We build end-of-line cells for food and feed plants, and fit them with our own control cabinets. For these cells we need a palletizing robot arm, complete with a vacuum gripper and whatever it stands on.

1. Volume is 500 a year. Factory cost is to be at most €45,000 each, without the cabinet.
2. It carries 180 kg at the tool flange, gripper included, at 3.15 m from its swing axis.
3. Rows of cartons arrive with their tops about 1.5 m above the floor, up to that full distance away.
4. Pallets of 1,200 × 1,000 mm stand on conveyors 0.5 m high, their centres 2.2 m from the axis, anywhere round it. Stacks reach 2.2 m above the floor.
5. A row measures up to 1.0 × 0.4 m and weighs up to 80 kg. It stays level, can be turned, and is set down within 3 mm. Rows with a gap must hold too.
6. The same gripper lays empty pallets, held across their 1,000 mm width.
7. It swings at 115°/s or more and turns the load at 250°/s or more.
8. It takes at most 1.2 × 1.2 m of floor, and weighs at most 2,500 kg in all.
9. Our cabinet has drives for up to six 400 V motors and a 24 V supply. Mean draw is at most 3.2 kW. Air comes at 6 bar through a 12 mm hose.
10. When power drops, the arm holds its load. A fitter can then release one axis at a time.
11. The tool flange is ISO 9409-1-160-11-M12, for our other grippers.
12. Halls are dusty and are hosed down.
13. Plant fitters change any motor with hand tools and a hoist, leaving the arm standing.
14. The maker should have machining, welding, sheet, tube, moulding and assembly shops, and suppliers of castings, forgings, extrusions, pressings, gears, drives, bearings, pneumatics and electronics.

The designer's answer:

## What the cell asks of the arm

At full reach the load pulls with 180 × 9.81 = 1,766 N. The suction face hangs 345 mm below the flange, and the flange 247 mm below the wrist pivot. To touch a row at 1.5 m, the wrist must therefore stand 2.09 m high.

The arms are 1,280 and 1,350 mm long. The shoulder is 300 mm out from the swing axis, and the flange 260 mm beyond the wrist. The controller keeps the angle between the arms at 160° or less, so shoulder and wrist are at most 2,590 mm apart, and reach is 300 + 2,590 + 260 = 3,150 mm.

## Where the weight should hang

| Choice | Alternative at the brief's limits | Chosen |
|---|---|---|
| Mounting | On the floor, the shoulder is 0.81 m high and a row at 1.5 m is reached only to 2.81 m | 1.3 m pedestal, shoulder at 2.11 m |
| Upper arm's drive | Motor and reducer at the elbow, 99 kg: 99 × 9.81 × 1.275 = 1,240 N m more on the shoulder | Both drives at the shoulder, with a parallel rod |
| Level load | A fifth driven axis, holding 1,766 × 0.26 = 459 N m all the time | Two levelling rods and a link |
| Balance | A dead weight 0.5 m behind the shoulder: 4,700 / (9.81 × 0.5) = 960 kg, which breaks the mass limit | Spring balancer |
| Reducers | Planetary, 5 arcmin of play: 4.6 mm at 3.15 m | Cycloidal, about 1 arcmin: 0.9 mm |

The cost aim also decides for the rods: they save a motor and a reducer.

## Four driven axes

| Axis | Needed | Motor × ratio, before losses | Rated / peak at joint | Reducer |
|---|---|---|---|---|
| 1 swing | Payload at 2 rad/s²: 180 × 3.15² × 2 = 3,570 N m | 28 × 177.6 = 4,970 N m | 3,900 / 9,800 N m | 4,900 N m |
| 2 lower arm | Up to about 3,500 N m after the balancer (estimate, to be tested) | 28 × 181 = 5,070 N m | 4,200 / 10,900 N m | 4,400 N m |
| 3 upper arm | Payload and wrist (95 kg), less counterweight: 275 × 9.81 × 1.35 − 66 × 9.81 × 0.7 = 3,190 N m | 28 × 181 = 5,070 N m | 4,200 / 10,900 N m | 4,400 N m |
| 4 tool | Row and gripper, about 20 kg m² at 20 rad/s²: 400 N m | 7 × 81 = 567 N m | 450 / 1,300 N m | 780 N m |

The arm's own inertia adds to axis 1, so it accelerates at full reach on its peak torque. On axis 3, the upper arm's own weight works against the tail of the parallel arm.

At 4,500 rpm the motors could turn the joints at 152, 149, 149 and 333°/s. We use 130°/s on the first three and 300°/s on the tool.

Twelve M16 screws join each arm to its reducer. At 80 kN each they hold 12 × 80 × 0.12 × 0.11 = 12.7 kN m by friction, 1.16 times the peak. Uneven tightening can use that up, so screw class and preload have to be settled before release.

## Taking weight off the shoulder

With the lower arm 85° forward, payload, upper arm and wrist load the shoulder with 410 × 9.81 × 1.275 = 5,130 N m. That is more than the reducer's rating.

Three nested springs, together 32 N/mm, pull with 7.3 kN when the arm is upright. After 292 mm of stroke they pull with 16.7 kN on a lever of 282 mm, which gives back 4,700 N m. Lower arm, balancer, link and rods add some 2,800 N m to the load, so about 3,200 N m is left for the drive. Near 65° it holds the most, about 3,500 N m. Before any correction for the coil's curvature, the middle spring is stressed most, at 8 × 5,350 × 144 / (π × 14³) = 715 MPa. With it, that is about 815 MPa, and the springs' fatigue life has yet to be worked out.

The balancer hangs 127 mm outside the lower arm's ear. The elbow shaft is 80 mm there: 16,700 × 127 / 50,300 = 42 MPa. Inboard of the ear it steps down to 65 mm, where the same moment gives 79 MPa before the notch.

A journal on the parallel arm runs in a bearing in the lower arm's hub, so both cheeks of the frame carry the arms.

## Stopping after a full turn

A fixed stop takes up part of the circle. A 45 mm square dog therefore rocks 12.5° to either side between polyurethane pads, and stops the swing just past 180° each way. Polyurethane buffers in the cheeks stop axes 2 and 3.

## A suction face that tolerates gaps

Three heads span 965 × 340 mm. Each has 40 foam cells of 24 mm, and holds 40 × 452 mm² × 0.06 MPa = 1,090 N at 0.6 bar of vacuum. An 80 kg row weighs 785 N. At 130°/s and full reach it also pulls sideways with 80 × 3.15 × 2.27² = 1,300 N, so foam on carton needs a friction of 1,300 / (3 × 1,090 − 785) = 0.52. If tests show less, loaded swings must be slower. Each cell breathes through a 0.8 mm hole, so an open cell leaks little. Each head has its own ejector, so a gap under one leaves the others alone.

Two air cylinders swing four hooks down for pallets. Open, the tips stand 1,041 mm apart.

## Iron, bar and sheet at 500 a year

| Pieces | Material | Process | What it asks of the shape |
|---|---|---|---|
| Base, gear housing, frame, gearbox covers, arms, link, linkage rods, tilt housing | Ductile iron | Sand cast, milled, drilled | Draft, core openings, pads to mill |
| Counterweight | Cast iron | Sand cast, seat machined | One flat seat |
| Arm shafts and pins | 42CrMo4 | Turned, seal tracks ground | Steps and lead-ins |
| Swing gears | 16MnCr5 | Hobbed, case hardened, ground | Room for hob and wheel |
| Balancer body, rod and eyes | S355 | Turned, milled, welded | Flat or round weld faces |
| Balancer springs | Spring steel | Coiled, ground, peened | Flat ends |
| Pedestal, gripper frame | S235 | Sawn tube and cut plate, welded | Straight cuts |
| Covers, brackets | S235 | Laser cut | Flat |
| Gripper rails, adapter, heads | Aluminium 6061-T6 | Sawn or milled | Machined mostly from one side |
| Suction plates | Aluminium 5052-H32 | Laser cut, drilled | Flat |
| Gaskets | NBR | Die cut | Flat |

At 500 a year a pattern pays for itself, and a casting brings hubs, cable room and walls in one piece. Cast aluminium would be lighter but has less than half the stiffness. On the gripper aluminium pays, since its mass counts as payload.

We buy motors with brakes and resolvers, reducers, bearings, seals, ejectors, valves and cylinders. Three motors are alike, and so are two reducers.

## Cables through the joints

Cables and air enter at the rear of the base. They rise loose through a 100 mm tube in axis 1, so each can twist. Three motors are supplied on the frame; the other lines run on inside the lower arm. Motor cables for the wrist go on inside the upper arm. Air and the tool cable leave it in an outer hose, which slides through a ring and keeps an arch of slack for ±300° of tool turn.

## Building and servicing

1. Weld the pedestal, mill its two seats, and bolt down the base.
2. Fit the swing reducer, gears, frame and motor.
3. Lower both arms between the cheeks, and push the reducers in from outside.
4. Hang the upper arm; add link, parallel rod, counterweight and balancer.
5. Fit wrist, levelling rods and gripper, lay the cables, fill with oil, and zero the axes with gauge pins.

Every motor is screwed on from outside. Its brake leaves with it, so the arm must first be slung or propped. On axes 2 and 3 the gearbox is drained too, since the motor closes its oil room from the side.

The brake buttons take their 24 V from the cabinet, and in a full power cut they would be dead. Each arm therefore needs a rechargeable 24 V pack of 2 Ah and its charger, which aren't in the model yet. With the arm slung and the cabinet locked off, the fitter plugs the pack into the power socket in place of the cabinet's cable. A brake takes 1 A, so the pack can hold one open for 2 / 1 = 2 hours.

## Check against the brief

| Need | Verdict |
|---|---|
| 500 a year | Met by the choice of processes |
| €45,000 | Not costed, which must be done before release; served by levelling rods, shared motors and reducers, castings and sawn tube |
| 180 kg at 3.15 m | Reach met; holding torques within rating on estimated masses; arm strength to be tested |
| Infeed at 1.5 m | Met at 3.15 m |
| Pallets and stacks | Met: an empty pallet's top is reached to 2.76 m, a 2.2 m stack to 3.06 m |
| Level, turned rows of 80 kg | Met for level, turning and mass; an 80 kg gripper (estimate) leaves 100 kg; sideways grip to be tested |
| Within 3 mm; rows with a gap | To be tested |
| Empty pallets | Tips clear 1,000 mm by 20 mm a side; grip to be tested |
| Speeds | Met by the drives: 130 and 300°/s; swing speed with a row depends on the sideways grip, to be tested |
| Floor | Met: 1.0 × 1.0 m over the feet; the connector box overhangs the pedestal by 0.27 m, above 1.3 m |
| 2,500 kg | Met on estimate: 2,210 kg |
| 3.2 kW mean | To be tested |
| 400 V, 24 V, air | Met for four motors of six, 24 V and the 12 mm hose; the pressure left for three ejectors after 9 m of 8 mm bore has to be worked out |
| Hold and release | Holding met for the arm: the shoulder's brake holds 65 × 181 = 11,800 N m. Missed for a row or pallet once the air runs out. Release met on the cabinet's 24 V, by four buttons, one for each axis; missed in a full power cut until the plug-in 24 V pack is added, for use once the arm is slung |
| Flange | Met: eleven M12 and a 12 mm pin hole on a 160 mm circle |
| Dust and hosing | To be tested |
| Motor change | Met, with the arm slung |

A weak spot that stays open:
- A crash at full swing speed bends the stop dog, which is then replaced. At full reach the payload alone brings 180 × 3.15² × 2.27² / 2 = 4,600 J. Whether the dog stops that and the arm, or lets them slip over, has to be worked out before release, the dog thickened if need be, and then tested.

Weak spots that must go before release:
- The angle between the arms is limited by the controller alone. With a brake released by hand they can come into line, where the parallel rod no longer holds up the upper arm, and it can fall on someone. Padded stops at the elbow must catch them just past 160° and before they fold shut; their strength has to be worked out.
- If the air fails, the vacuum leaks away, fast through open cells and slowly through carton board, and the row can drop; a pallet can push the hooks open by its weight. An air tank with non-return valve and pressure switch must feed the gripper until the arm has set its load down; its volume has to be worked out. In a power cut the arm can't do that, so the cell's fence must stay locked until the load is down, but for a fitter who props it from the side.

The model that follows doesn't yet have the elbow stops, the air tank or the 24 V pack. All three hold up its release.

design.py (build123d, millimetres) builds the pieces and their assembly, and ends with product, the parts list, where each made piece names the folder of its shop programs. Its other words: bodies: what moves as one, the first standing still; joins: how the copies of a body hold; joints: a tree, each at 0 in the pose drawn; stops: copies that meet at the end of a range; loops: pins that close a linkage; couples: gears, screws, belts and cables; followers: pushed along until they touch; springs: their two ends; order: each copy with the way it comes from, and how far; show: about six seconds of the product at work; stands: false if it is held, hung or bolted down; mounted: what a wall, door or bench holds; pushed: stays until it is moved on; yearly: how many are made in a year; spec: the ratings, loads, sizes and flows of such a product; drives: what moves each axis; tools: tool points with their payload; harnesses: wires and cables with their ends, holds and runs, cut to length; tolerances: datums, sizes and fits that matter, by piece. Part 1 of 5:

FILE: design.py
"""Four-axis palletizing robot, 180 kg at 3.15 m, on a welded pedestal, with a three-head vacuum gripper."""

import math
from bisect import bisect
from collections import defaultdict, namedtuple
from contextlib import contextmanager
from functools import cache
from itertools import accumulate

from build123d import *


X, Y, Z = Vector(1, 0, 0), Vector(0, 1, 0), Vector(0, 0, 1)
# Like holes: their mouths, the way out of them, and a kind: drill, blind, tap, tap through, ream, dowel, counterbore or seat.
Holes = namedtuple("Holes", "mouths out d depth kind")
Bearing = namedtuple("Bearing", "bore outer width collar grams")
Locknut = namedtuple("Locknut", "d pitch outer width grams")
Turning = namedtuple("Turning", "profile threads", defaults=[()])  # a closed profile of (diameter, z)
Threaded = namedtuple("Threaded", "d pitch start end male")
Reducer = namedtuple("Reducer", "case_d flange_d flange_from flange_to length output_d bore crank_r sun_d pins pin_d throw case_circle case_screws case_screw post_circle post_angles post_screw")
Motor = namedtuple("Motor", "flange across length pilot circle screw shaft shaft_length key stator_d rotor_d end_screw")


def polar(r, angle, centre=(0, 0)):
    return centre[0] + r * math.cos(math.radians(angle)), centre[1] + r * math.sin(math.radians(angle))


def circle_of(d, count, start=0, centre=(0, 0)):
    return [polar(d / 2, start + 360 * k / count, centre) for k in range(count)]


def grid(us, vs):
    return [(u, v) for u in us for v in vs]


def both(*values):
    return [s * v for v in values for s in (-1, 1)]


def at_x(spots, x):
    return [(x, y, z) for y, z in spots]


def at_y(spots, y):
    return [(x, y, z) for x, z in spots]


def at_z(spots, z):
    return [(x, y, z) for x, y in spots]


CENTRE = [(0, 0)]
PITCH = {3: 0.5, 4: 0.7, 5: 0.8, 6: 1, 8: 1.25, 10: 1.5, 12: 1.75, 16: 2, 20: 1.5, 24: 3}  # coarse, but for the M20 of the taper plugs
CLEAR = {3: 3.4, 4: 4.5, 5: 5.5, 6: 6.6, 8: 9, 10: 11, 12: 13.5, 16: 17.5, 24: 26}
DRAFT = 1.5
SLOPE = math.tan(math.radians(DRAFT))
LEAD_IN = 1
DRILL_POINT, JIG_POINT = 140, 118
TOOLING = 6.6  # holes by which a casting is screwed to its fixture
PRESS = 0.03  # comes off the seat of a bearing's outer ring, which puts it in the middle of N7
SLIP, PILOT_SLIP = 0.04, 0.1  # come off a spigot that slips into its seat, and off a large or milled one
PLUG, PLUG_LONG, PLUG_TAP = 20, 10, 18  # DIN 906 taper plugs of the oil drains and level holes
GAUGE, GAUGE_DEEP = 10, 12  # reamed holes for the gauge pins that set each axis at its zero
SWING_GAUGE_R, ARM_GAUGE_R, WRIST_GAUGE_Z = 290, 226, 75

SHOULDER_OUT, SHOULDER_UP = 300, 814.5
LOWER_ARM, UPPER_ARM, TAIL = 1280, 1350, 500
WRIST_OUT, WRIST_DOWN = 260, 247
SWING_ANGLE, LOWER_ANGLE, UPPER_ANGLE, TOOL_ANGLE = 14, 26, 12, 166
SWING_RANGE, LOWER_RANGE, UPPER_RANGE, TOOL_RANGE = (-180, 180), (-42, 85), (-20, 120), (-300, 300)
TOOL_ZERO = 270  # axis 4 is at zero with the gripper across the arm
TOOL_TURNED = TOOL_ANGLE - TOOL_ZERO
REAR_LEVER = polar(400, 155)
TOP_LEVER = polar(480, 38)
BALANCER_UP = 285
# Planes of the rods; the arms' pieces have z along their axes, toward the robot's right
PARALLEL_PLANE, BALANCER_PLANE, LOWER_ROD_PLANE, UPPER_ROD_PLANE = -55, -265, 305, 150

# Bearings and locknuts
ELBOW_BEARING = Bearing(65, 100, 23, 80, 630)  # ISO 355, 32013
WRIST_BEARING = Bearing(50, 80, 20, 62, 380)  # ISO 355, 32010
HUB_BEARING = Bearing(80, 140, 40, 92, 2400)  # sealed spherical roller BS2-2216
ROD_BEARING = Bearing(50, 90, 28, 62, 700)  # sealed spherical roller BS2-2210
LINK_BEARING = Bearing(30, 62, 25, 40, 340)  # sealed spherical roller BS2-2206
IDLER_BEARING = Bearing(25, 52, 20.6, 33, 180)  # 3205
CENTRE_BEARING = Bearing(130, 165, 18, 142, 930)  # 61826
CIRCLIP = {90: (93.5, 3), 62: (65, 2), 52: (55, 2)}  # DIN 472: groove and thickness, by bore
LOCKNUT = {65: Locknut(65, 2, 85, 12, 200), 50: Locknut(50, 1.5, 70, 11, 145), 30: Locknut(30, 1.5, 45, 7, 43)}  # DIN 981
SEAL_WIDTH, SEAL_ROOM, SEAL_RAMP = 10, 12, (4.5, 4)  # the ramp that leads a shaft into a lip: off its diameter, and its length
INNER_SEAL, GREASE_WAY = (75, 90, 8), 5  # of the elbow's bearings, toward the slot for the cables
SHIM, WAVE_ROOM = 1, 3  # the nominal shim pack of a pair of taper bearings, and the gap of the centre bearing's wave spring
SHIM_D = {ELBOW_BEARING: INNER_SEAL[0], WRIST_BEARING: WRIST_BEARING.collar}
ROD_STAND, LINK_STAND = 25, 22  # from a lug's face to the middle of its rod

# Drives
SWING_GEAR = Reducer(380, 450, 95, 130, 140, 320, 130, 112, 140, 60, 10, 1.8, 420, 18, 12, 272, (42, 54, 66, 78), 16)
ARM_GEAR = Reducer(320, 380, 110, 135, 125, 260, 42, 78, 39, 60, 8, 1.5, 352, 16, 12, 220, (40.5, 53.5, 66.5, 79.5), 16)
WRIST_GEAR = Reducer(190, 244, 10, 30, 80, 150, 33, 45, 30, 40, 6, 1.2, 222, 12, 8, 120, (42, 60, 78), 10)
MAIN_MOTOR = Motor(174, 170, 275, 130, 200, 10, 24, 50, 8, 156, 96, 8)
WRIST_MOTOR = Motor(130, 122, 174, 110, 145, 8, 19, 40, 6, 110, 66, 6)
MODULE, PINION_TEETH, IDLER_TEETH, WHEEL_TEETH, BACKLASH = 2.5, 20, 40, 96, 0.05
IDLER_R = MODULE * (WHEEL_TEETH + IDLER_TEETH) / 2
PINION_R = IDLER_R + MODULE * (IDLER_TEETH + PINION_TEETH) / 2
TRAIN_ANGLE = 112
IDLER_AT, PINION_AT = polar(IDLER_R, TRAIN_ANGLE), polar(PINION_R, TRAIN_ANGLE)
TRAIN_Z, TOOTH_WIDTH = 377, 28
PINION_LENGTH, WHEEL_HUB, WHEEL_KEY = 70.5, 30, 12
PILOT_DEPTH = 5
MAIN_FROM, MAIN_SHOULDER = 18, 5  # where a reducer's first main bearing begins, and the carrier's shoulders behind both

# Pedestal
PEDESTAL, PEDESTAL_HIGH, TOP_THICK, TOP_HOLE = 900, 1300, 30, 420
TOP_PLATE, TOP_SEAT, TOP_SEAT_Y = 32, (400, 130), 400  # the plate, and the two seats that are milled down to TOP_THICK
LEG, BEAM, PEDESTAL_WALL, LEG_AT = 180, 150, 6, 350
FOOT, FOOT_THICK, ANCHOR_AT = 300, 20, 120
BEAM_LEVELS = (PEDESTAL_HIGH - TOP_THICK - BEAM / 2, 640)

# Base; an outline is a row of circles (x, y, r) with a band drawn round them, and a negative r is a hollow
PLINTH = [(300, -250, 32), (300, 250, 32), (255, 305, 32), (-255, 305, 32), (-300, 250, 32), (-300, -250, 32), (-255, -305, 32), (255, -305, 32)]
BASE_UNDER, PLINTH_TOP, BASE_WALL, BASE_RIB, RIB_UNDER = 20, 140, 22, 18, 45
RIB_ANGLES = (15, 50, 90, 135, 225, 270, 310)
BASE_RINGS = ((240, 156), (205, 175))
SWING_SEAT = 170
FOOT_FLANGE, FOOT_TOP = [(205, 345, 24), (180, 399, 26), (-180, 399, 26), (-205, 345, 24)], 50
FOOT_Y, FOOT_PIN = 385, 16
FOOT_BOLTS, FOOT_PINS = grid(both(45, 135), both(FOOT_Y)), grid([0], both(FOOT_Y))
BOX_OUTLINE, BOX_TOP, BOX_REAR = [(-290, -175, 32), (-290, 175, 32), (-690, 175, 32), (-690, -175, 32)], 196, -720
BOX_FACE = -715
HATCH_AT, HATCH, HATCH_Z = -487, (325, 310), 202
PANEL_Z, PANEL_WINDOW = 108, (290, 104)
COVER_LAP, SCREW_LAP, SHEET = 22, 11, 3
GASKET, SQUEEZED = 1.5, 1.25  # a gasket as cut, and under its cover
CORD, GROOVE_WIDE, GROOVE_DEEP = 3, 4, 2.4  # of every O-ring
BAY_FRONT, BAY_AT, BAY_FLOOR = -280, -487.5, (455, 410)  # the sealed bay of the boards, behind its bulkhead
TRANSIT_D, TRANSIT_BORE, TRANSIT_LONG, TRANSIT_Z = 70, 38, 30, 70
FLOOR_SCREWS = grid((-190, -95, 0, 95, 190), both(196)) + grid(both(220), both(50, 145))
PLINTH_SCREWS = grid([321], both(150)) + grid(both(150), both(326))
DRAIN_ANGLE, DRAIN_R, DRAIN_Z = -14, 343, 99
SUMP, SUMP_WIDE, SUMP_DEEP, DUCT = (68, 130), 20, 12, 44  # a channel under the swing reducer leads its oil to the drain
TUBE_D, TUBE_BORE, TUBE_FROM, TUBE_TO = 110, 100, 140, 455
STOP_ANGLE, STOP_R, STOP_BLOCK, STOP_TOP = 50, 385, (120, 202), 230
DOG, DOG_LONG, DOG_HEEL, DOG_Z, DOG_LEAN, DOG_PIN = 45, 305, 25, 60, 12.5, (20, 100)
DOG_POCKET, DOG_ROOM = 47, 8  # across the dog, and beside it under the pads
STOP_PAD, PAD_FROM, PAD_SCREW = (46.5, 20, 70), 103, 150  # along the leaning dog, from its pin

# Gear housing
HOUSING_FROM, HOUSING_TO, HOUSING_R, NICHE_Z, NICHE_D = 300, 409.5, 226, 342, 30
GEAR_FLOOR, GEAR_ROOM_R = 362, 132
DECK_SEAL = [(0, 0, 141), (130, -94, -15), (PINION_R, 0, 71), (130, 94, -15)]  # the middle of its groove, x along the gear train
DECK_R = 170
DECK_SCREWS = [polar(DECK_R, a) for a in (0, 28, 56, 152, 180, 208, 236, 264, 304, 332)]
DECK_DOWELS = [polar(DECK_R, a) for a in (14, 194)]

# Frame, about the shoulder: x forward, y up
DECK_UNDER, DECK = HOUSING_TO - SHOULDER_UP, 40
DECK_SEAT = DECK_UNDER + DECK + 3
CHEEK_IN, CHEEK_OUT, CHEEK_R, CHEEK_BOSS_R, CHEEK_BOSS = 170, 230, 245, 212, 250
ARM_SEAT = 120
CASE_SEAT = ARM_SEAT + ARM_GEAR.flange_from
CHEEK_FOOT = [(-250, -385, 35), (125, -385, 35), (0, 0, CHEEK_R)]
LEFT_CHEEK = CHEEK_FOOT
RIGHT_CHEEK = CHEEK_FOOT + [(*REAR_LEVER, 50), (-480, -130, -190)]
LEFT_WINDOW, RIGHT_WINDOW = [(-140, -332, 26), (-20, -332, 26)], [(-45, -268, 28), (90, -268, 28)]
CHEEK_RIBS = ([(50, -380, 13), (75, -190, 13)], [(-225, -380, 13), (-160, -125, 13)])
LIFTING_HOLE = (182, 196)
LIFTING_LUG = [(20, 180, 30), (185, 110, 30), (*LIFTING_HOLE, 30), (110, 240, 34), (20, 250, 30)]
SILL = [(135, -355, 24), (120, -385, 20)]
SHELF, SHELF_FIXINGS = (290, 204), (-221, -440)
BUFFER_D, BUFFER_HEAD, BUFFER_SLEEVE = 50, (60, 8), (48, 80, 50)
BUFFER_BOSS_R, BUFFER_IN, BUFFER_OUT = 43, 135, 215
BUFFERS = {1: [(185, -162), (-269, 55)], -1: [(233, 75), (-109, -208)]}  # in the right cheek for the lower arm, in the left for the parallel arm
CHEEK_CLIPS = {1: (-130, -250), -1: (-150, -268)}
COVER_D, COVER_RIM, COVER_HIGH, COVER_BOSS_D, COVER_SPIGOT, COVER_ROOM = 390, 20, 30, 250, 296, 280
OIL_PLUGS, DECK_PLUG, WRIST_PLUG = [(0, 108), (0, -108)], polar(110, 222), 80
SWING_OIL, WRIST_OIL = 390, 112  # heights of the level plugs

# Lower arm, x from the shoulder to the elbow; a row is x, y0, y1, z0, z1, fullness and parting
LOWER_PARTING, LOWER_WALL = 40, 16
LOWER_ROWS = [(*row, 5, LOWER_PARTING) for row in (
    (0, -142, 142, -18, 114), (170, -140, 128, -21, 119), (330, -140, 116, -46, 150), (530, -138, 104, -58, 152), (730, -132, 96, -72, 144),
    (950, -122, 96, -112, 138), (1100, -106, 94, -132, 136), (1200, -84, 82, -132, 133), (1280, -64, 64, -130, 130))]
LOWER_HUB_R, LOWER_HUB = 164, (-26, ARM_SEAT + PILOT_DEPTH)
HUB_MOUTH, MOUTH_OUTLINE = (-8, 76), [(55, -190, 40), (55, 60, 40), (-130, 150, 40), (-200, 50, 40), (-170, -170, 40)]
FORK_FROM, FORK_GAP, EAR_R, EAR_IN, EAR_OUT = 1150, 94, 70, 91, 138
SCOOP_FROM, SCOOP_TO = 930, 45
SEAM_FROM, SEAM_WIDE, SEAM_HIGH = 190, 12, 2.5
HUB_BOSS_R, HUB_BOSS, HUB_SEAT, JOURNAL_D, JOURNAL_TO = 95, -62, -20, HUB_BEARING.bore - 0.02, -21  # the bearing by which the parallel arm props the lower arm's left side

# Upper arm, x from the elbow to the wrist
UPPER_WALL = 11
BEAM_ROWS = [(x, y0, y1, -z, z, 5, 0) for x, y0, y1, z in (
    (-375, 60, 150, 50), (-300, 60, 250, 62), (-220, 60, 318, 68), (-130, 62, 330, 70), (0, 70, 320, 70), (300, 104, 286, 70), (500, 96, 258, 69),
    (730, 70, 222, 66), (1050, 18, 156, 61), (1220, -24, 108, 58), (1350, -52, 54, 54))]
HOUSING_ROWS = [(x, y0, y1, z0, z1, 5, 0) for x, y0, y1, z0, z1 in (
    (-520, -20, 52, -114, 18), (-450, -14, 112, -117, 45), (-350, 8, 160, -116, 76), (-240, 10, 158, -104, 84), (-130, 8, 150, -88, 84),
    (0, 0, 146, -82, 82), (100, 18, 146, -82, 80), (190, 76, 150, -76, 75), (330, 118, 160, -50, 50))]
UPPER_HUB_R, UPPER_HUB, TIP_R, TIP = 98, 85, 72, 64
TAIL_R, TAIL_GAP, TAIL_FACES = 54, (-82, -27), (-122, 25)
BEAM_WINDOWS = ([(-35, 233, 30), (145, 222, 30)], [(435, 194, 24), (605, 178, 24)], [(1060, 88, 22), (1140, 66, 22)])
ELBOW_MOUTH, ELBOW_SLOT = 36, [(130, -10, 24), (105, 120, 24), (-40, 120, 24), (-120, -50, 24), (-70, -125, 24), (80, -125, 24)]
TAIL_SLOT = [(-TAIL, 0, 68), (-620, 0, 60), (-600, -90, 30), (-350, -90, 74)]
WRIST_SLOT = [(1165, -70, 20), (1175, 25, 20), (1115, 45, 20), (1105, -55, 20)]
UPPER_BRIDGES, BRIDGE_D = ((330, 165), (900, 100)), 16
ARM_FIXINGS = [(1146, 90), (1144, 52), (1204, 76)]

# Parallel arm and counterweight
CRANK_FACES, CRANK_PARTING, CRANK_HUB_R, CRANK_BOSS_R = (-ARM_SEAT - PILOT_DEPTH, PARALLEL_PLANE - ROD_STAND), -100, 154, 125
CRANK_BOSS, JOURNAL_CORE = CRANK_FACES[1] + 14, 48
CRANK_NOSE = [(-260, -85, 55), (-148, -192, -85)]  # meets the lower buffer while tail and counterweight are clear of the deck
CRANK_OUTLINE = [(0, 0, CRANK_HUB_R), (-TAIL, 0, 56), (-685, -28, 36), (-705, -118, 32), (-560, -235, -140), *CRANK_NOSE]
WEIGHT_OUTLINE, WEIGHT_WIDE = [(-600, -48, 26), (-785, 5, 28), (-775, -118, 32), (-715, -136, 26), (-600, -58, 26)], 350
WEIGHT_SCREWS, WEIGHT_CORE = [(-606, -54), (-652, -88), (-685, -25), (-705, -120)], [(-745, -50, 15), (-740, -85, 15), (-660, -58, 12)]

# Levelling link, rods and tilt housing
LINK_PARTING, LINK_WEB, LINK_HUB_R, LINK_HUB = 212, 26, 72, (144, 250)
LINK_WINDOW = [(0, 110, 30), (165, 225, 22), (-170, 172, 18)]
LUG, LUG_R, NUT_ROOM = 42, 44, 58
CAP_D, CAP_RIM, CAP_HIGH, CAP_SHEET, CAP_CIRCLE = 106, 136, 44, 1.5, 123
EYE_WALL, EYE_LIP = 16, 7
PARALLEL_SHANK, LOWER_SHANK, UPPER_SHANK = (80, 50), (60, 32), (42, 30)
TILT_GAP, TILT_IN, TILT_OUT, TILT_SEAT = 72, 69, 102, 106
TILT_EAR = [(0, 0, 68), (205, -150, 30), (300, -150, 30), (290, 130, -240)]
TILT_TOWER = [(0, 0, 68), (205, -150, 30), (300, -150, 30), (*TOP_LEVER, 48), (75, 200, -125)]
TOWER_PANEL = [(120, -10, 22), (220, -70, 22), (285, -70, 22), (332, 195, 20)]
EAR_TOOLING = [(75, -40), (150, -95)]
BARREL_R, BARREL_FROM, BARREL_TO = 130, 55, 138
DISC_D, DISC_THICK, DISC_PILOT, DISC_RECESS, TOOL_CIRCLE, TOOL_PIN = 200, 30, 100, 8, 160, 12  # ISO 9409-1-160-11-M12
MAST_X, MAST, MAST_WALL, MAST_FROM, MAST_TO = 394, 60, 4, -185, 275
MAST_SCREWS, MAST_HOLES = (-168, -138), (15, 95)
BRACKET_FOOT, HOSE_EYE, HOSE_RISE, HOSE_GUIDE, BRACKET_THICK = (MAST_X + MAST / 2, 215), (520, 320), 60, (730, 330), 6
RING_BORE, RING_BAR = 130, 12

# Balancer, z from the elbow toward the frame
CAN_D, CAN_WALL, CAN_FROM, CAN_TO, CAN_HEAD = 219, 8, 98, 722, 20
GLAND_THREAD, GLAND_LONG, SPRING_HUB = 208, 26, 98
PISTON_ROD_D, BUSH_D, BUSH_LONG, PISTON_THICK = 65, 75, 60, 20
GLAND_HUB, WIPER, BAND, JACK_HOLES = 70, 7, (2.5, 9.7), grid([0], both(65))
PISTON_TOP, PISTON_HUB, ROD_NECK, ROD_THREAD = 122, 16, 90, 30
VENT, VENTS, VENT_CIRCLE = 10, 6, 76  # through the piston's hub, between rod and inner spring, so that the springs' room breathes
BALANCER_LONG = math.dist(polar(LOWER_ARM, 90 - LOWER_ANGLE), (0, BALANCER_UP))
BALANCER_DRAWN = BALANCER_LONG - (LOWER_ARM - BALANCER_UP)
PISTON_ROD_LONG = LOWER_ARM - BALANCER_UP - ROD_NECK - PISTON_TOP - PISTON_THICK
SPRING_FITTED = CAN_TO - GLAND_LONG - PISTON_TOP - PISTON_THICK - BALANCER_DRAWN
SPRINGS = {"outer": (17, 196, 10.5, 780), "middle": (14, 158, 13, 810), "inner": (12, 126, 16, 750)}  # wire, outside, active coils, free length

# Gripper, about the tool flange
BAR, BAR_WALL = 30, 2
TRUSS_Y, TRUSS_END, TRUSS_UNDER, TRUSS_TOP, TRUSS_KNEE, TRUSS_SLOPE, POST_X = 275, 610, -285, 45, -57, 36, 190
TRUSS_RIDGE = TRUSS_END - (TRUSS_TOP - TRUSS_KNEE) / math.tan(math.radians(TRUSS_SLOPE))
ADAPTER, ADAPTER_SCREWS = (420, 240, 20), grid(both(POST_X), both(30, 95))
END_PLATE, RAIL_Y, RAIL_END, RAIL_SCREWS = (120, 390, 8), 110, 575, (505, 532, 559)
HEAD, HEAD_PITCH, HEAD_WALL, HEAD_ROOF = (215, 340, 35), 375, 24, 12
SUCTION_SHEET, FOAM, SUCTION_HOLES = 4, 20, grid(range(-72, 73, 36), range(-126, 127, 36))
RESTRICTOR = 0.8  # an uncovered cell leaks 4.3 l/min, so a head holds with part of its face open
HOOK_X, HOOK_Z, HOOK_Y, HOOK_THICK, HOOK_SWING = 555, -135, 234, 8, 65
HOOK_OUTLINE = [(0, 0, 24), (175, -4, 8), (244, 4, -8), (264, -26, 5), (260, 32, 10), (165, 48, -30)]  # put out, the tips pass a pallet 1000 wide
HOOK_SHAFT_D, HOOK_FLATS, LEVER, LEVER_ANGLE, LEVER_Y, LEVER_THICK = 20, 15, 66, 42, 319, 10
RAM_Y, RAM_Z, RAM_BODY, RAM_ROD, RAM_STROKE = 332, -185, 54, 16, 60
EJECTOR, EJECTOR_TOP, EJECTOR_SCREWS = (60, 40, 170), 90, (-28, -62)
ISLAND, ISLAND_X, ISLAND_SCREWS = (140, 70, 90), 370, both(50)
BLOCK, BLOCK_Y, BLOCK_SCREWS, HOOK_BUSH = (45, 64, 50), 265, both(22), 23

# Cable clamps: bore, and height of its middle
CLAMPS = {"harness": (TRANSIT_BORE, 50), "hose": (48, 44), "mast": (48, 80), "truss": (48, 72)}
CLAMP_SCREW, CLAMP_FOOT, DECK_CLAMP, HOSE_CLAMP = 46, 12, 215, (130, 222)
TRUSS_CLAMP, TRUSS_CLAMP_ANGLE, CLAMP_TAB = 270, -15, (30, 112, 8)
CLIP_SCREW = 20  # from a clip's screw to its eye
# Split clamps inside the arms, on stubs of the right wall: bore, place, height of the stubs' faces, and length of the screws from outside
ArmClamp = namedtuple("ArmClamp", "bore x y seat screw")
LOWER_CLAMPS = (ArmClamp(22, 330, -10, 107, 45), ArmClamp(22, 900, -10, 71, 70))
UPPER_CLAMPS = (ArmClamp(15, 375, 198, 42, 30), ArmClamp(15, 1000, 106, 38, 25))
ARM_CLAMP_SCREW, ARM_CLAMP_EYE, ARM_CLAMP_TAP, STUB_D = 18, 20, 9, 22
# Sockets on the connector plate
POWER_AT, POWER_CUT, POWER_SCREWS = (0, 22), (112, 36), grid(both(65), both(16))
ROUND_SOCKETS = {"signal": ((-108, 22), 20), "tool": ((-40, -30), 16), "air": ((0, -30), 20)}
BUTTONS, EARTH_AT = grid((100, 128), (-22, 22)), (-112, -28)
GUARD_AT, GUARD, GUARD_WELL = (114, 0), (66, 84, 15), 20
BASE_EARTH = (-650, 120)  # x and z of the stud in the bay's side wall

# Boards
BOARD = 1.6
SMB, SMB_AT, SMB_HOLES, STANDOFF = (150, 90), (-520, 88), grid(both(69), both(39)) + grid([0], both(39)), 14
BRAKE_BOARD, BRAKE_AT, BRAKE_HOLES = (110, 60), (-540, -100), grid(both(49), both(24)) + grid([0], both(24))
BATTERY_AT, BATTERY_HOLES = (-430, -110), grid([0], both(38))


def deck(spots):
    """Places about the swing axis, as the frame has them."""
    return [(x - SHOULDER_OUT, -y) for x, y in spots]


def lap_screws(window, us, vs):
    """Screws round an opening: at its corners, and at us and vs along its sides."""
    u, v = window[0] / 2 + SCREW_LAP, window[1] / 2 + SCREW_LAP
    return grid([-u, *us, u], both(v)) + grid(both(u), vs)


def case_spots(g):
    return circle_of(g.case_circle, g.case_screws, 180 / g.case_screws + (TRAIN_ANGLE if g is SWING_GEAR else 0))


def post_spots(g):
    return [polar(g.post_circle / 2, a + third) for third in (0, 120, 240) for a in g.post_angles]


def motor_spots(m, centre=(0, 0)):
    return circle_of(m.circle, 4, 45, centre)


def taper_seats(b, at, z0, z1, waist):
    """Seats for two bearing cups and their seals."""
    return {"right seat": Holes(at_z([at], z1), Z, b.outer - PRESS, b.width + SEAL_ROOM, "seat"),
            "left seat": Holes(at_z([at], z0), -Z, b.outer - PRESS, b.width + SEAL_ROOM, "seat"),
            "waist": Holes(at_z([at], z1 - b.width - SEAL_ROOM), Z, waist, z1 - z0 - 2 * (b.width + SEAL_ROOM), "seat"),
            "waist from the left": Holes(at_z([at], z0 + b.width + SEAL_ROOM), -Z, waist, z1 - z0 - 2 * (b.width + SEAL_ROOM), "seat")}


def grease_ways(what, at, r, angle, levels, waist):
    """Holes for M6 nipples, from the rim of a hub into its waist."""
    mouths, out = [(*polar(r, angle, at), z) for z in levels], Vector(polar(1, angle))
    return {f"{what} way": Holes(mouths, out, GREASE_WAY, r - waist / 2 + 1, "drill"), f"{what} nipple": Holes(mouths, out, 6, 9, "tap")}


def oil_way(what, mouth, out, long, kind="drill"):
    """A hole into a gearbox, tapped for a taper plug."""
    return {f"{what} way": Holes([mouth], out, PLUG - PITCH[PLUG], long, kind), what: Holes([mouth], out, PLUG, PLUG_TAP, "tap")}


def arm_clamp_spots(c):
    return grid([c.x], [c.y + y for y in both(ARM_CLAMP_SCREW)])


def arm_clamp_holes(clamps):
    table = {}
    for k, c in enumerate(clamps, 1):
        grip = c.screw - ARM_CLAMP_TAP
        table |= {f"clamp {k}": Holes(at_z(arm_clamp_spots(c), c.seat + grip), Z, CLEAR[6], grip, "drill"), f"clamp {k} seat": Holes(at_z(arm_clamp_spots(c), c.seat + grip + 10), Z, 11, 10, "counterbore")}
    return table


def eye_seats(b, spots):
    top = b.width / 2 + EYE_LIP
    return {"seat": Holes(at_z(spots, top), Z, b.outer - PRESS, b.width + EYE_LIP, "seat"), "lip": Holes(at_z(spots, top), Z, b.outer - 8, 2 * top, "counterbore")}


HATCH_SCREWS, PANEL_SCREWS = lap_screws(HATCH, both(58), both(55)), lap_screws(PANEL_WINDOW, both(52), [])
STOP_PLACE = Rot(0, 0, STOP_ANGLE) * Pos(STOP_R, 0, DOG_Z)  # on the dog's pin, with x outward
STOP_FACE = STOP_PLACE * Pos(STOP_BLOCK[0] / 2 - SLOPE * (DOG_Z - BASE_UNDER), 0) * Rot(0, -DRAFT, 0) * Plane.YZ.location
PAD_SCREWS = [(s * y, z) for s in (-1, 1) for y, z in [polar((DOG + STOP_PAD[1]) / 2, -DOG_LEAN, polar(PAD_SCREW, 90 - DOG_LEAN))]]
EARTH_WALL = Pos(BASE_EARTH[0], sum(BOX_OUTLINE[1][1:]) - SLOPE * (BASE_EARTH[1] - BASE_UNDER), BASE_EARTH[1]) * Rot(DRAFT - 90, 0, 0)
SWING_GAUGE = [polar(SWING_GAUGE_R, STOP_ANGLE + 180)]
HOSE_SCREWS = grid([HOSE_CLAMP[0]], [HOSE_CLAMP[1] + y for y in both(CLAMP_SCREW)])
BARREL = [(WRIST_OUT, 0)]
TOOL_SCREWS = circle_of(TOOL_CIRCLE, 12)[1:]
HEAD_SCREWS = grid(both((HEAD[0] - HEAD_WALL) / 2), both(RAIL_Y))
SUCTION_SCREWS = grid(both((HEAD[0] - HEAD_WALL) / 2), both(50, 150)) + grid([0], both((HEAD[1] - HEAD_WALL) / 2))

BASE_HOLES = {
    "foot": Holes(at_z(FOOT_BOLTS, 0), -Z, CLEAR[24], FOOT_TOP, "drill"),
    "foot seat": Holes(at_z(FOOT_BOLTS, FOOT_TOP), Z, 50, 3, "counterbore"),
    "pilot": Holes(at_z(CENTRE, SWING_SEAT + PILOT_DEPTH), Z, SWING_GEAR.output_d, PILOT_DEPTH, "seat"),
    "carrier": Holes(at_z(post_spots(SWING_GEAR), SWING_SEAT), Z, 16, 34, "tap"),
    "tube": Holes(at_z(CENTRE, SWING_SEAT), Z, TUBE_D, SWING_SEAT - TUBE_FROM, "seat"),
    "throat": Holes(at_z(CENTRE, SWING_SEAT), Z, TUBE_BORE, SWING_SEAT - PLINTH_TOP + BASE_WALL, "counterbore"),
    "floor": Holes([(BAY_AT + x, y, BASE_UNDER) for x, y in FLOOR_SCREWS] + at_z(PLINTH_SCREWS, BASE_UNDER), -Z, 6, 12, "tap"),
    "foot pin": Holes(at_z(FOOT_PINS, 0), -Z, FOOT_PIN, 22, "dowel"),
    "well": Holes([(*polar(SUMP[1], DRAIN_ANGLE), SWING_SEAT - SUMP_DEEP)], Z, 18, SWING_SEAT - SUMP_DEEP - DRAIN_Z + 4, "blind"),
    **oil_way("drain", (*polar(DRAIN_R, DRAIN_ANGLE), DRAIN_Z), Vector(polar(1, DRAIN_ANGLE)), DRAIN_R - SUMP[1] + 2, "blind"),
    "gauge": Holes(at_z(SWING_GAUGE, PLINTH_TOP), Z, GAUGE, GAUGE_DEEP, "dowel"),
    "earth": Holes([tuple(EARTH_WALL.position)], EARTH_WALL.z_axis.direction, CLEAR[6], BASE_WALL, "drill"),
    "hatch": Holes([(HATCH_AT + x, y, HATCH_Z) for x, y in HATCH_SCREWS], Z, 6, 14, "tap"),
    "panel": Holes([(BOX_FACE, y, PANEL_Z + z) for y, z in PANEL_SCREWS], -X, 6, 10, "tap"),
    "dog pin": Holes([tuple((STOP_PLACE * Pos(STOP_BLOCK[0] / 2, 0)).position)], Vector(polar(1, STOP_ANGLE)), DOG_PIN[0], DOG_PIN[1] + 8, "dowel"),
    "pad": Holes([tuple((STOP_FACE * Pos(*at)).position) for at in PAD_SCREWS], STOP_FACE.z_axis.direction, 10, 33, "tap through")}
HOUSING_HOLES = {
    "pilot": Holes(at_z(CENTRE, HOUSING_FROM), -Z, SWING_GEAR.case_d, 18, "seat"),
    "spur room": Holes(at_z(CENTRE, HOUSING_FROM), -Z, 324, 34, "counterbore"),
    "throat": Holes(at_z(CENTRE, HOUSING_FROM), -Z, 160, GEAR_FLOOR - HOUSING_FROM, "counterbore"),
    "case": Holes(at_z(case_spots(SWING_GEAR), HOUSING_FROM), -Z, CLEAR[12], NICHE_Z - HOUSING_FROM, "drill"),
    "niche": Holes(at_z(case_spots(SWING_GEAR), HOUSING_TO), Z, NICHE_D, HOUSING_TO - NICHE_Z, "counterbore"),
    "deck": Holes(at_z(DECK_SCREWS, HOUSING_TO), Z, 16, 34, "tap"),
    "dowel": Holes(at_z(DECK_DOWELS, HOUSING_TO), Z, 12, 16, "dowel"),
    "idler": Holes(at_z([IDLER_AT], TRAIN_Z + 2), Z, IDLER_BEARING.bore, 16, "seat"),
    "idler screw": Holes(at_z([IDLER_AT], TRAIN_Z - 14), Z, 10, 22, "tap"),
    **oil_way("level", (*polar(PINION_R + 81, TRAIN_ANGLE), SWING_OIL), Vector(polar(1, TRAIN_ANGLE)), 44),
    "gauge": Holes(at_z(SWING_GAUGE, HOUSING_FROM), -Z, GAUGE, NICHE_Z - HOUSING_FROM - 4, "dowel")}
FRAME_HOLES = {
    "deck": Holes(at_y(deck(DECK_SCREWS), DECK_UNDER), -Y, CLEAR[16], DECK, "drill"),
    "dowel": Holes(at_y(deck(DECK_DOWELS), DECK_UNDER), -Y, 12, DECK + 4, "dowel"),
    "centre bearing": Holes(at_y(deck(CENTRE), DECK_UNDER), -Y, CENTRE_BEARING.outer - PRESS, 18.5, "seat"),
    "centre relief": Holes(at_y(deck(CENTRE), DECK_UNDER), -Y, 154, 21, "counterbore"),
    "centre seal": Holes(at_y(deck(CENTRE), DECK_UNDER + 21), -Y, 130, 14, "seat"),
    "throat": Holes(at_y(deck(CENTRE), DECK_UNDER), -Y, 116, DECK, "counterbore"),
    "motor pilot": Holes(at_y(deck([PINION_AT]), DECK_UNDER), -Y, MAIN_MOTOR.pilot, DECK_SEAT - DECK_UNDER, "seat"),
    "motor": Holes(at_y(deck(motor_spots(MAIN_MOTOR, PINION_AT)), DECK_UNDER), -Y, 10, DECK_SEAT - DECK_UNDER, "tap through"),
    "clamp": Holes(at_y(deck(grid([DECK_CLAMP], both(CLAMP_SCREW))), DECK_UNDER), -Y, 6, DECK, "tap through"),
    "oil": Holes(at_y(deck([DECK_PLUG]), DECK_UNDER), -Y, 16, DECK, "tap through"),
    "balancer pin": Holes(at_z([(0, BALANCER_UP)], BALANCER_PLANE + ROD_STAND), -Z, ROD_BEARING.bore, -BALANCER_PLANE - ROD_STAND - CHEEK_IN + 3, "seat"),
    "rod pin": Holes(at_z([REAR_LEVER], LOWER_ROD_PLANE - LINK_STAND), Z, LINK_BEARING.bore, 44, "seat"),
    "rod pin screw": Holes(at_z([REAR_LEVER], LOWER_ROD_PLANE - LINK_STAND - 44), Z, 12, 30, "tap"),
    "lifting": Holes(at_z([LIFTING_HOLE], -CHEEK_IN - 34), -Z, 24, 34, "drill"),
    "shelf": Holes(at_z(grid(SHELF_FIXINGS, [DECK_UNDER + DECK / 2]), -PINION_AT[1] - SHELF[1] / 2), -Z, 12, 16, "tap")}
for side, s, gauge in (("right", 1, (0, ARM_GAUGE_R)), ("left", -1, (-ARM_GAUGE_R, 0))):
    FRAME_HOLES |= {
        f"{side} clip": Holes(at_z([CHEEK_CLIPS[s]], s * CHEEK_OUT), s * Z, CLEAR[6], CHEEK_OUT - CHEEK_IN, "drill"),
        f"{side} flange": Holes(at_z(CENTRE, s * CHEEK_BOSS), s * Z, ARM_GEAR.flange_d + 4, CHEEK_BOSS - CASE_SEAT, "counterbore"),
        f"{side} pilot": Holes(at_z(CENTRE, s * CASE_SEAT), s * Z, ARM_GEAR.case_d, CASE_SEAT - CHEEK_IN, "seat"),
        f"{side} case": Holes(at_z(case_spots(ARM_GEAR), s * CASE_SEAT), s * Z, 12, 27, "tap"),
        f"{side} gauge": Holes(at_z([gauge], s * CHEEK_OUT), s * Z, GAUGE, CHEEK_OUT - CHEEK_IN + 4, "dowel"),
        f"{side} buffer": Holes(at_z(BUFFERS[s], s * BUFFER_OUT), s * Z, BUFFER_D, BUFFER_OUT - BUFFER_IN, "seat"),
        f"{side} buffer seat": Holes(at_z(BUFFERS[s], s * CHEEK_BOSS), s * Z, BUFFER_HEAD[0] + 2, CHEEK_BOSS - BUFFER_OUT, "counterbore")}
COVER_HOLES = {
    "pilot": Holes(at_z(CENTRE, COVER_HIGH), Z, MAIN_MOTOR.pilot, COVER_HIGH - 11, "seat"),
    "case": Holes(at_z(case_spots(ARM_GEAR), COVER_RIM), Z, CLEAR[12], COVER_RIM, "drill"),
    "case seat": Holes(at_z(case_spots(ARM_GEAR), COVER_RIM), Z, 20, 8, "counterbore"),
    "motor": Holes(at_z(motor_spots(MAIN_MOTOR), COVER_HIGH), Z, 10, COVER_HIGH - 11, "tap through"),
    "oil": Holes(at_z(OIL_PLUGS, COVER_HIGH), Z, 16, COVER_HIGH - 11, "tap through")}
LOWER_HOLES = {
    "pilot": Holes(at_z(CENTRE, LOWER_HUB[1]), Z, ARM_GEAR.output_d, PILOT_DEPTH, "seat"),
    "carrier": Holes(at_z(post_spots(ARM_GEAR), ARM_SEAT), Z, 16, 30, "tap"),
    "right ear": Holes(at_z([(LOWER_ARM, 0)], EAR_OUT), Z, ELBOW_BEARING.bore, EAR_OUT - EAR_IN, "seat"),
    "left ear": Holes(at_z([(LOWER_ARM, 0)], -EAR_OUT), -Z, ELBOW_BEARING.collar, EAR_OUT - FORK_GAP, "seat"),
    "hub bearing": Holes(at_z(CENTRE, HUB_BOSS), -Z, HUB_BEARING.outer - PRESS, HUB_SEAT - HUB_BOSS, "seat"),
    "hub relief": Holes(at_z(CENTRE, HUB_SEAT), -Z, HUB_BEARING.outer - 12, 2, "counterbore"),
    "gauge seat": Holes([(ARM_GAUGE_R, 0, LOWER_HUB[1] + 10)], Z, 22, 10, "counterbore"),
    "gauge": Holes([(ARM_GAUGE_R, 0, LOWER_HUB[1])], Z, GAUGE, GAUGE_DEEP, "dowel"),
    **arm_clamp_holes(LOWER_CLAMPS)}
ELBOW_SEATS = taper_seats(ELBOW_BEARING, (0, 0), -UPPER_HUB, UPPER_HUB, INNER_SEAL[1])
WRIST_SEATS = taper_seats(WRIST_BEARING, (UPPER_ARM, 0), -TIP, TIP, WRIST_BEARING.outer - 8)
TAIL_HOLES = {
    "right ear": Holes(at_z([(-TAIL, 0)], TAIL_FACES[1]), Z, ROD_BEARING.bore, TAIL_FACES[1] - PARALLEL_PLANE - ROD_STAND, "seat"),
    "nut seat": Holes(at_z([(-TAIL, 0)], TAIL_FACES[1] + 25), Z, 78, 25, "counterbore"),
    "left ear": Holes(at_z([(-TAIL, 0)], TAIL_FACES[0]), -Z, ROD_BEARING.collar, TAIL_GAP[0] - TAIL_FACES[0], "seat"),
    "tooling": Holes(at_z([*UPPER_BRIDGES, (1245, 22), (-180, 255)], 70), Z, TOOLING, 140, "drill"),
    "fixings": Holes(at_z(ARM_FIXINGS, -61), -Z, 8, 20, "tap through"),
    "clamp seat": Holes(at_z(HOSE_SCREWS, -72), -Z, 24, 6, "counterbore"),
    "clamp": Holes(at_z(HOSE_SCREWS, -66), -Z, 6, 22, "tap through"),
    **grease_ways("elbow", (0, 0), UPPER_HUB_R - 1, -45, both(ELBOW_MOUTH + INNER_SEAL[2] + 3), INNER_SEAL[1]),
    **grease_ways("wrist", (UPPER_ARM, 0), TIP_R, 0, [10], WRIST_SEATS["waist"].d),
    **arm_clamp_holes(UPPER_CLAMPS)}
CRANK_HOLES = {
    "pilot": Holes(at_z(CENTRE, CRANK_FACES[0]), -Z, ARM_GEAR.output_d, PILOT_DEPTH, "seat"),
    "carrier": Holes(at_z(post_spots(ARM_GEAR), -ARM_SEAT), -Z, 16, 30, "tap"),
    "pin": Holes(at_z([(-TAIL, 0)], CRANK_FACES[1]), Z, ROD_BEARING.bore, CRANK_FACES[1] - CRANK_FACES[0], "seat"),
    "tooling": Holes(at_z([(-180, 65), (-180, -65), (-400, -10), (-565, -30)], CRANK_FACES[1]), Z, TOOLING, CRANK_FACES[1] - CRANK_FACES[0], "drill"),
    "weight": Holes(at_z(WEIGHT_SCREWS, CRANK_FACES[0]), -Z, CLEAR[16], CRANK_FACES[1] - CRANK_FACES[0], "drill"),
    "weight seat": Holes(at_z(WEIGHT_SCREWS, CRANK_FACES[0]), -Z, 28, 13, "counterbore"),
    "gauge": Holes([(-ARM_GAUGE_R, 0, -ARM_SEAT)], -Z, GAUGE, GAUGE_DEEP, "dowel")}
WEIGHT_HOLES = Holes(at_z(WEIGHT_SCREWS, 0), -Z, 16, 32, "tap")
LINK_SEATS = taper_seats(ELBOW_BEARING, (0, 0), *LINK_HUB, ELBOW_BEARING.outer - 8)
LINK_REAR, LINK_TOP = LOWER_ROD_PLANE - LINK_STAND, UPPER_ROD_PLANE + LINK_STAND
LINK_HOLES = {
    "rear pin": Holes(at_z([REAR_LEVER], LINK_REAR), Z, LINK_BEARING.bore, LUG, "seat"),
    "rear nut": Holes(at_z([REAR_LEVER], LINK_PARTING - LINK_WEB / 2), -Z, NUT_ROOM, LINK_REAR - LUG - LINK_PARTING + LINK_WEB / 2, "counterbore"),
    "top pin": Holes(at_z([TOP_LEVER], LINK_TOP), -Z, LINK_BEARING.bore, LUG, "seat"),
    "top nut": Holes(at_z([TOP_LEVER], LINK_PARTING + LINK_WEB / 2), Z, NUT_ROOM, LINK_PARTING + LINK_WEB / 2 - LINK_TOP - LUG, "counterbore"),
    "tooling": Holes(at_z([(-200, 105), (200, 150), (60, 260)], LINK_PARTING + LINK_WEB / 2), Z, TOOLING, LINK_WEB, "drill"),
    "cap": Holes(at_z(circle_of(CAP_CIRCLE, 4), LINK_HUB[1]), Z, 5, 11, "tap"),
    **grease_ways("link", (0, 0), LINK_HUB_R, -90, [sum(LINK_HUB) / 2], LINK_SEATS["waist"].d)}
TILT_HOLES = {
    "pilot": Holes(at_y(BARREL, BARREL_FROM - WRIST_DOWN), -Y, WRIST_GEAR.case_d, 65, "seat"),
    "case": Holes(at_y([(WRIST_OUT + x, y) for x, y in case_spots(WRIST_GEAR)], BARREL_FROM - WRIST_DOWN), -Y, 8, 18, "tap"),
    "motor pilot": Holes(at_y(BARREL, BARREL_TO - 18 - WRIST_DOWN), -Y, WRIST_MOTOR.pilot, 18, "seat"),
    "motor": Holes(at_y(motor_spots(WRIST_MOTOR, BARREL[0]), BARREL_TO - 18 - WRIST_DOWN), -Y, 8, 18, "tap through"),
    "oil": Holes(at_y([(WRIST_OUT + WRIST_PLUG, 0)], BARREL_TO - 18 - WRIST_DOWN), -Y, 16, 15, "tap through"),
    "right ear": Holes(at_z(CENTRE, TILT_SEAT), Z, WRIST_BEARING.bore, TILT_SEAT - TILT_IN, "seat"),
    "left ear": Holes(at_z(CENTRE, -TILT_SEAT), -Z, WRIST_BEARING.collar, TILT_SEAT - TILT_GAP, "seat"),
    "pin": Holes(at_z([TOP_LEVER], UPPER_ROD_PLANE - LINK_STAND), Z, LINK_BEARING.bore, LUG, "seat"),
    "nut": Holes(at_z([TOP_LEVER], TILT_GAP), -Z, NUT_ROOM, UPPER_ROD_PLANE - LINK_STAND - LUG - TILT_GAP, "counterbore"),
    "right tooling": Holes(at_z([*EAR_TOOLING, (330, 235)], TILT_OUT), Z, TOOLING, TILT_OUT - TILT_GAP, "drill"),
    "left tooling": Holes(at_z(EAR_TOOLING, -TILT_OUT), -Z, TOOLING, TILT_OUT - TILT_GAP, "drill"),
    "mast": Holes(at_x(grid(MAST_SCREWS, [0]), MAST_X), X, 10, 20, "tap"),
    **oil_way("level", (WRIST_OUT - BARREL_R, WRIST_OIL - WRIST_DOWN, 0), -X, BARREL_R - WRIST_GEAR.case_d / 2 + 5, "blind"),
    "gauge": Holes([(WRIST_OUT - BARREL_R, WRIST_GAUGE_Z - WRIST_DOWN, 0)], -X, GAUGE, GAUGE_DEEP, "dowel")}
DISC_HOLES = {
    "tool": Holes(at_z(TOOL_SCREWS, 0), -Z, 12, 18, "tap"),
    "pin": Holes([(TOOL_CIRCLE / 2, 0, 0)], -Z, TOOL_PIN, 14, "dowel"),
    "carrier": Holes(at_z(post_spots(WRIST_GEAR), DISC_THICK - PILOT_DEPTH), Z, 10, 14, "tap"),
    "drain": Holes(at_z(CENTRE, DISC_RECESS), -Z, PLUG, DISC_THICK - PILOT_DEPTH - DISC_RECESS, "tap through"),
    "gauge": Holes([(*polar(DISC_D / 2, 180 - TOOL_ZERO), DISC_THICK / 2)], Vector(polar(1, 180 - TOOL_ZERO)), GAUGE, 9, "dowel")}
ADAPTER_HOLES = {
    "tool": Holes(at_z(TOOL_SCREWS, 0), Z, CLEAR[12], ADAPTER[2], "drill"),
    "pin": Holes([(TOOL_CIRCLE / 2, 0, 0)], Z, TOOL_PIN, 12, "ream"),
    "frame": Holes(at_z(ADAPTER_SCREWS, 0), Z, CLEAR[8], ADAPTER[2], "drill"),
    "drain": Holes(at_z(CENTRE, PILOT_DEPTH), Z, 30, ADAPTER[2] + PILOT_DEPTH + 1, "counterbore")}
HEAD_HOLES = {
    "rail": Holes(at_z(HEAD_SCREWS, 0), Z, 6, 13, "tap"),
    "nipple": Holes(at_z(CENTRE, 0), Z, 24, HEAD_ROOF, "tap through"),
    "plate": Holes(at_z(SUCTION_SCREWS, -HEAD[2]), -Z, 4, 11, "tap")}
TOP_HOLES = [Holes(at_z(FOOT_BOLTS, TOP_THICK), Z, 24, TOP_THICK, "tap through"), Holes(at_z(FOOT_PINS, TOP_THICK), Z, FOOT_PIN, 22, "dowel")]
TOP_TOOLING = Holes(at_z(grid(both(230), both(130, 250)), TOP_PLATE), Z, TOOLING, TOP_PLATE, "drill")


# Features

def outline(circles, inset=0):
    """The face inside a band drawn anticlockwise round the circles."""
    circles = [(Vector(x, y), r - inset) for x, y, r in circles]
    if len(circles) == 1:
        return Face(Wire.make_circle(circles[0][1], Plane(circles[0][0])))
    pairs = list(zip(circles, circles[1:] + circles[:1]))
    normals = [math.atan2((q - p).Y, (q - p).X) - math.acos((r - s) / (q - p).length) for (p, r), (q, s) in pairs]
    out, edges = lambda a: Vector(math.cos(a), math.sin(a)), []
    for ((p, r), (q, s)), a, b in zip(pairs, normals, normals[1:] + normals[:1]):
        turn = (b - a) % math.tau if s > 0 else -((a - b) % math.tau)
        edges += [Edge.make_line(p + out(a) * r, q + out(a) * s), Edge.make_three_point_arc(*(q + out(a + turn * f) * s for f in (0, 0.5, 1)))]
    return Face(Wire(edges))


def oblong(long, wide, r, at=(0, 0)):
    """The circles of a rectangle with round corners."""
    return [(at[0] + u * (long / 2 - r), at[1] + v * (wide / 2 - r), r) for u, v in ((1, -1), (1, 1), (-1, 1), (-1, -1))]


def pad(circles, z0, z1, edge=0, draft=DRAFT, inset=0):
    """An outline drawn out from z0 to z1, narrowing by its draft, with its far edge rounded."""
    with BuildPart() as part:
        extrude(Pos(0, 0, z0) * (outline(circles, inset) if z1 > z0 else -outline(circles, inset)), abs(z1 - z0), taper=draft)
        if edge:
            fillet(part.edges().group_by(Axis.Z)[-1 if z1 > z0 else 0], edge)
    return part.part


def drum(circles, z0, parting, z1, edge=0, draft=DRAFT):
    """Two pads, back to back on the parting."""
    return pad(circles, parting, z0, edge, draft) + pad(circles, parting, z1, edge, draft)


def turned(profile):
    """A closed profile of (diameter, z) revolved about z."""
    return Solid.revolve(Face(Wire.make_polygon([(d / 2, 0, z) for d, z in profile])), 360, Axis.Z)


def ring(bore, d, z0, z1):
    return turned([(bore, z0), (d, z0), (d, z1), (bore, z1)])


def brick(x0, x1, y0, y1, z0, z1):
    return Solid.make_box(x1 - x0, y1 - y0, z1 - z0, Plane((x0, y0, z0)))


def drilled_to(h):
    """The drill that a hole takes, and the depth of its full diameter."""
    if h.kind.startswith("tap"):
        return round(h.d - PITCH[h.d], 2), h.depth + (3 * PITCH[h.d] if h.kind == "tap" else 0)
    return (h.d - 0.3, h.depth + 2) if h.kind == "ream" else (h.d, h.depth)


def cut_holes(*patterns):
    """Cuts patterns of holes in the piece that is being built."""
    for h in patterns:
        wall = [(h.d + 2 * LEAD_IN, 0), (h.d, -LEAD_IN)] if h.kind == "seat" else [(h.d, 0)]
        wall.append((h.d, -h.depth))
        d, deep = drilled_to(h)
        if h.kind in ("tap", "ream"):
            wall += [(d, -h.depth), (d, -deep)]
        point = d / 2 / math.tan(math.radians((JIG_POINT if h.kind in ("blind", "dowel") else DRILL_POINT) / 2)) if h.kind in ("tap", "ream", "blind", "dowel") else 0
        tool = turned([(0, 0), *wall, (0, -deep - point)])
        add([Plane(mouth, z_dir=h.out).location * tool for mouth in h.mouths], mode=Mode.SUBTRACT)


def blend(part, z, radius, within=None):
    """Fillets the inside corners where bosses and ribs rise from the flat at height z."""
    flats = [f for f in part.faces().filter_by(Axis.Z) if abs(f.center().Z - z) < 1e-3]
    up = flats[0].normal_at().Z
    rising = [f for f in part.faces() if (f.center(CenterOf.BOUNDING_BOX).Z - z) * up > 0.1]
    roots = {e for f in flats for e in f.edges()} & {e for f in rising for e in f.edges()}
    fillet([e for e in roots if not within or within(e.center())], radius)


def blend_in(part, solid, radius, mode=Mode.ADD, within=None):
    """Adds a solid to a casting, or cuts it out, and fillets the seam."""
    add(solid, mode=mode)
    fillet([e for e in part.edges(Select.NEW) if not within or within(e.center())], radius)


def section(x, y0, y1, z0, z1, n, mid, slope):
    """The outline across x: y0 to y1 wide at the parting mid, z0 to z1 high; n is 2 for an ellipse and 6 for nearly square."""
    y, half, edges = (y0 + y1) / 2, (y1 - y0) / 2, []
    for high in (z1 - mid, z0 - mid):
        lean = min(slope * abs(high), 0.6 * half)
        turns = [k * math.pi / 400 for k in range(401)]
        rise = [abs(math.sin(t)) ** (2 / n) if 0 < k < 400 else 0 for k, t in enumerate(turns)]
        fine = [(x, y + (half - lean * r) * math.copysign(abs(math.cos(t)) ** (2 / n), math.cos(t)), mid + high * r) for t, r in zip(turns, rise)]
        run = [0, *accumulate(math.dist(a, b) for a, b in zip(fine, fine[1:]))]
        spots = [(bisect(run, s := run[-1] * k / 12) - 1, s) for k in range(1, 12)]
        between = [Vector(fine[i]) + (Vector(fine[i + 1]) - Vector(fine[i])) * ((s - run[i]) / (run[i + 1] - run[i])) for i, s in spots]
        ways = [Vector(0, -lean, way * high).normalized() * (run[-1] / 12) for way in (1, -1)]
        edges.append(Edge.make_spline([Vector(fine[0]), *between, Vector(fine[-1])], ways, parameters=list(range(13)), scale=False))
    return Wire(edges)

def even(rows, count=24):
    """Rows at even steps, on curves that pass through the given ones and never overshoot them."""
    steps = [math.hypot(b[0] - a[0], max(abs(v - u) for u, v in zip(a[1:5], b[1:5]))) for a, b in zip(rows, rows[1:])]
    rates = [[(v - u) / h for u, v in zip(a, b)] for a, b, h in zip(rows, rows[1:], steps)]
    slopes = [rates[0], *([2 * p * q / (p + q) if p * q > 0 else 0 for p, q in zip(a, b)] for a, b in zip(rates, rates[1:])), rates[-1]]
    out = []
    for i in range(count):
        s, k = i * sum(steps) / (count - 1), 0
        while k < len(steps) - 1 and s > steps[k]:
            s, k = s - steps[k], k + 1
        t, h = s / steps[k], steps[k]
        out.append([(1 + 2 * t) * (1 - t) ** 2 * a + t * (1 - t) ** 2 * h * p + t * t * (3 - 2 * t) * b + t * t * (t - 1) * h * q for a, b, p, q in zip(rows[k], rows[k + 1], slopes[k], slopes[k + 1])])
    return out


def body(rows, wall=0, draft=2):
    """A smooth solid along x through the rows, or with a wall the room inside it."""
    def slope(table, k, i):
        a, b = table[max(k - 1, 0)], table[min(k + 1, len(table) - 1)]
        return (b[i] - a[i]) / (b[0] - a[0])

    rows = even([(r[0], *(r[i] + wall * math.hypot(1, slope(rows, k, i)) * (1 if i % 2 else -1) for i in range(1, 5)), *r[5:]) for k, r in enumerate(rows)])
    steep = [math.hypot(1, max(abs(slope(rows, k, 1)), abs(slope(rows, k, 2)))) for k in range(len(rows))]
    return Solid.make_loft([section(*r, math.tan(math.radians(draft)) * s) for r, s in zip(rows, steep)])


UPRIGHT = Rot(-90, 0, 0)  # stands a shape drawn about z on the y of an arm's piece


# Castings; with stock, each is the casting before its faces are milled

def stop_block():
    return Rot(0, 0, STOP_ANGLE) * pad(oblong(*STOP_BLOCK, 18, (STOP_R, 0)), BASE_UNDER, STOP_TOP, 4)


def dog_pocket(past=1):
    """The dog rocks in it between two pads; it is open below, so that dirt falls through."""
    leaning = lambda across, along: polar(across, -DOG_LEAN, polar(along, 90 - DOG_LEAN))
    side, back = DOG / 2 + DOG_ROOM, DOG / 2 + STOP_PAD[1]
    waist, top = leaning(side, 0), STOP_TOP - DOG_Z
    mouth = back / math.cos(math.radians(DOG_LEAN)) + top * math.tan(math.radians(DOG_LEAN))
    half = [(waist[0], BASE_UNDER - DOG_Z - past), waist, leaning(side, PAD_FROM), leaning(back, PAD_FROM), (mouth, top), (mouth, top + past)]
    with BuildPart() as part:
        with BuildSketch(Plane.YZ):
            Polygon(*half, *[(-y, z) for y, z in half[::-1]], align=None)
        extrude(amount=DOG_POCKET / 2, both=True)
    return STOP_PLACE * part.part


def base_outside(stock=0):
    with BuildPart() as part:
        add(pad(PLINTH, BASE_UNDER, PLINTH_TOP, 14))
        for (r, top), under in zip(BASE_RINGS, (PLINTH_TOP, BASE_RINGS[0][1])):
            add(pad([(0, 0, r)], under, top, 5, draft=12))
            blend(part, under, 6)
        blend_in(part, pad(BOX_OUTLINE, BASE_UNDER, BOX_TOP, 12), 8)
        add(pad(oblong(HATCH[0] + 50, HATCH[1] + 50, 16, (HATCH_AT, 0)), BOX_TOP, HATCH_Z + stock, draft=5))
        blend(part, BOX_TOP, 4)
        for turn in (0, 180):
            blend_in(part, Rot(0, 0, turn) * pad(FOOT_FLANGE, BASE_UNDER, FOOT_TOP, 6), 8)
            add(Rot(0, 0, turn) * pad(oblong(380, 76, 24, (0, FOOT_Y)), BASE_UNDER, -stock))
        blend_in(part, stop_block(), 6)
        if stock:
            add(pad(BOX_OUTLINE, BASE_UNDER, BASE_UNDER - stock))
    return part.part


def base_room():
    """The hollow under the plinth, between its ribs, and the bay; a hole in the bulkhead joins them."""
    ceiling = PLINTH_TOP - BASE_WALL
    with BuildPart() as part:
        add(pad(PLINTH, BASE_UNDER, ceiling, 6, inset=BASE_WALL))
        add([stop_block(), pad(BOX_OUTLINE, BASE_UNDER, BOX_TOP, draft=0)], mode=Mode.SUBTRACT)
        for turn in RIB_ANGLES:
            add(Rot(0, 0, turn) * pad([(100, 0, BASE_RIB / 2 + 2), (460, 0, BASE_RIB / 2 + 2)], ceiling, RIB_UNDER, 5), mode=Mode.SUBTRACT)
        add(Rot(0, 0, DRAIN_ANGLE) * pad([(SUMP[1] - 4, 0, DUCT / 2), (DRAIN_R, 0, DUCT / 2)], ceiling, DRAIN_Z - DUCT / 2, 12), mode=Mode.SUBTRACT)
        add(pad(BOX_OUTLINE, BASE_UNDER, BOX_TOP - 18, 4, inset=BASE_WALL))
        add(Plane((BAY_FRONT, 0, TRANSIT_Z), z_dir=X) * ring(0, TRANSIT_D, -10, BASE_WALL + 10))
    return part.part


def base_windows(past=0):
    hatch = pad(oblong(*HATCH, 20, (HATCH_AT, 0)), BOX_TOP - 19, HATCH_Z + 1 + past)
    panel = Plane((BOX_REAR, 0, PANEL_Z), x_dir=Y, z_dir=X) * pad(oblong(*PANEL_WINDOW, 14), -10 - past, 30, draft=0)
    return hatch, panel


def make_base():
    with BuildPart() as part:
        add(base_outside())
        add([base_room(), dog_pocket(), *base_windows()], mode=Mode.SUBTRACT)
        split(bisect_by=Plane.YZ.offset(BOX_FACE))
        cut_holes(*BASE_HOLES.values())
        add(Rot(0, 0, DRAIN_ANGLE) * pad([(r, 0, SUMP_WIDE / 2) for r in SUMP], SWING_SEAT, SWING_SEAT - SUMP_DEEP, draft=0), mode=Mode.SUBTRACT)
    return part.part
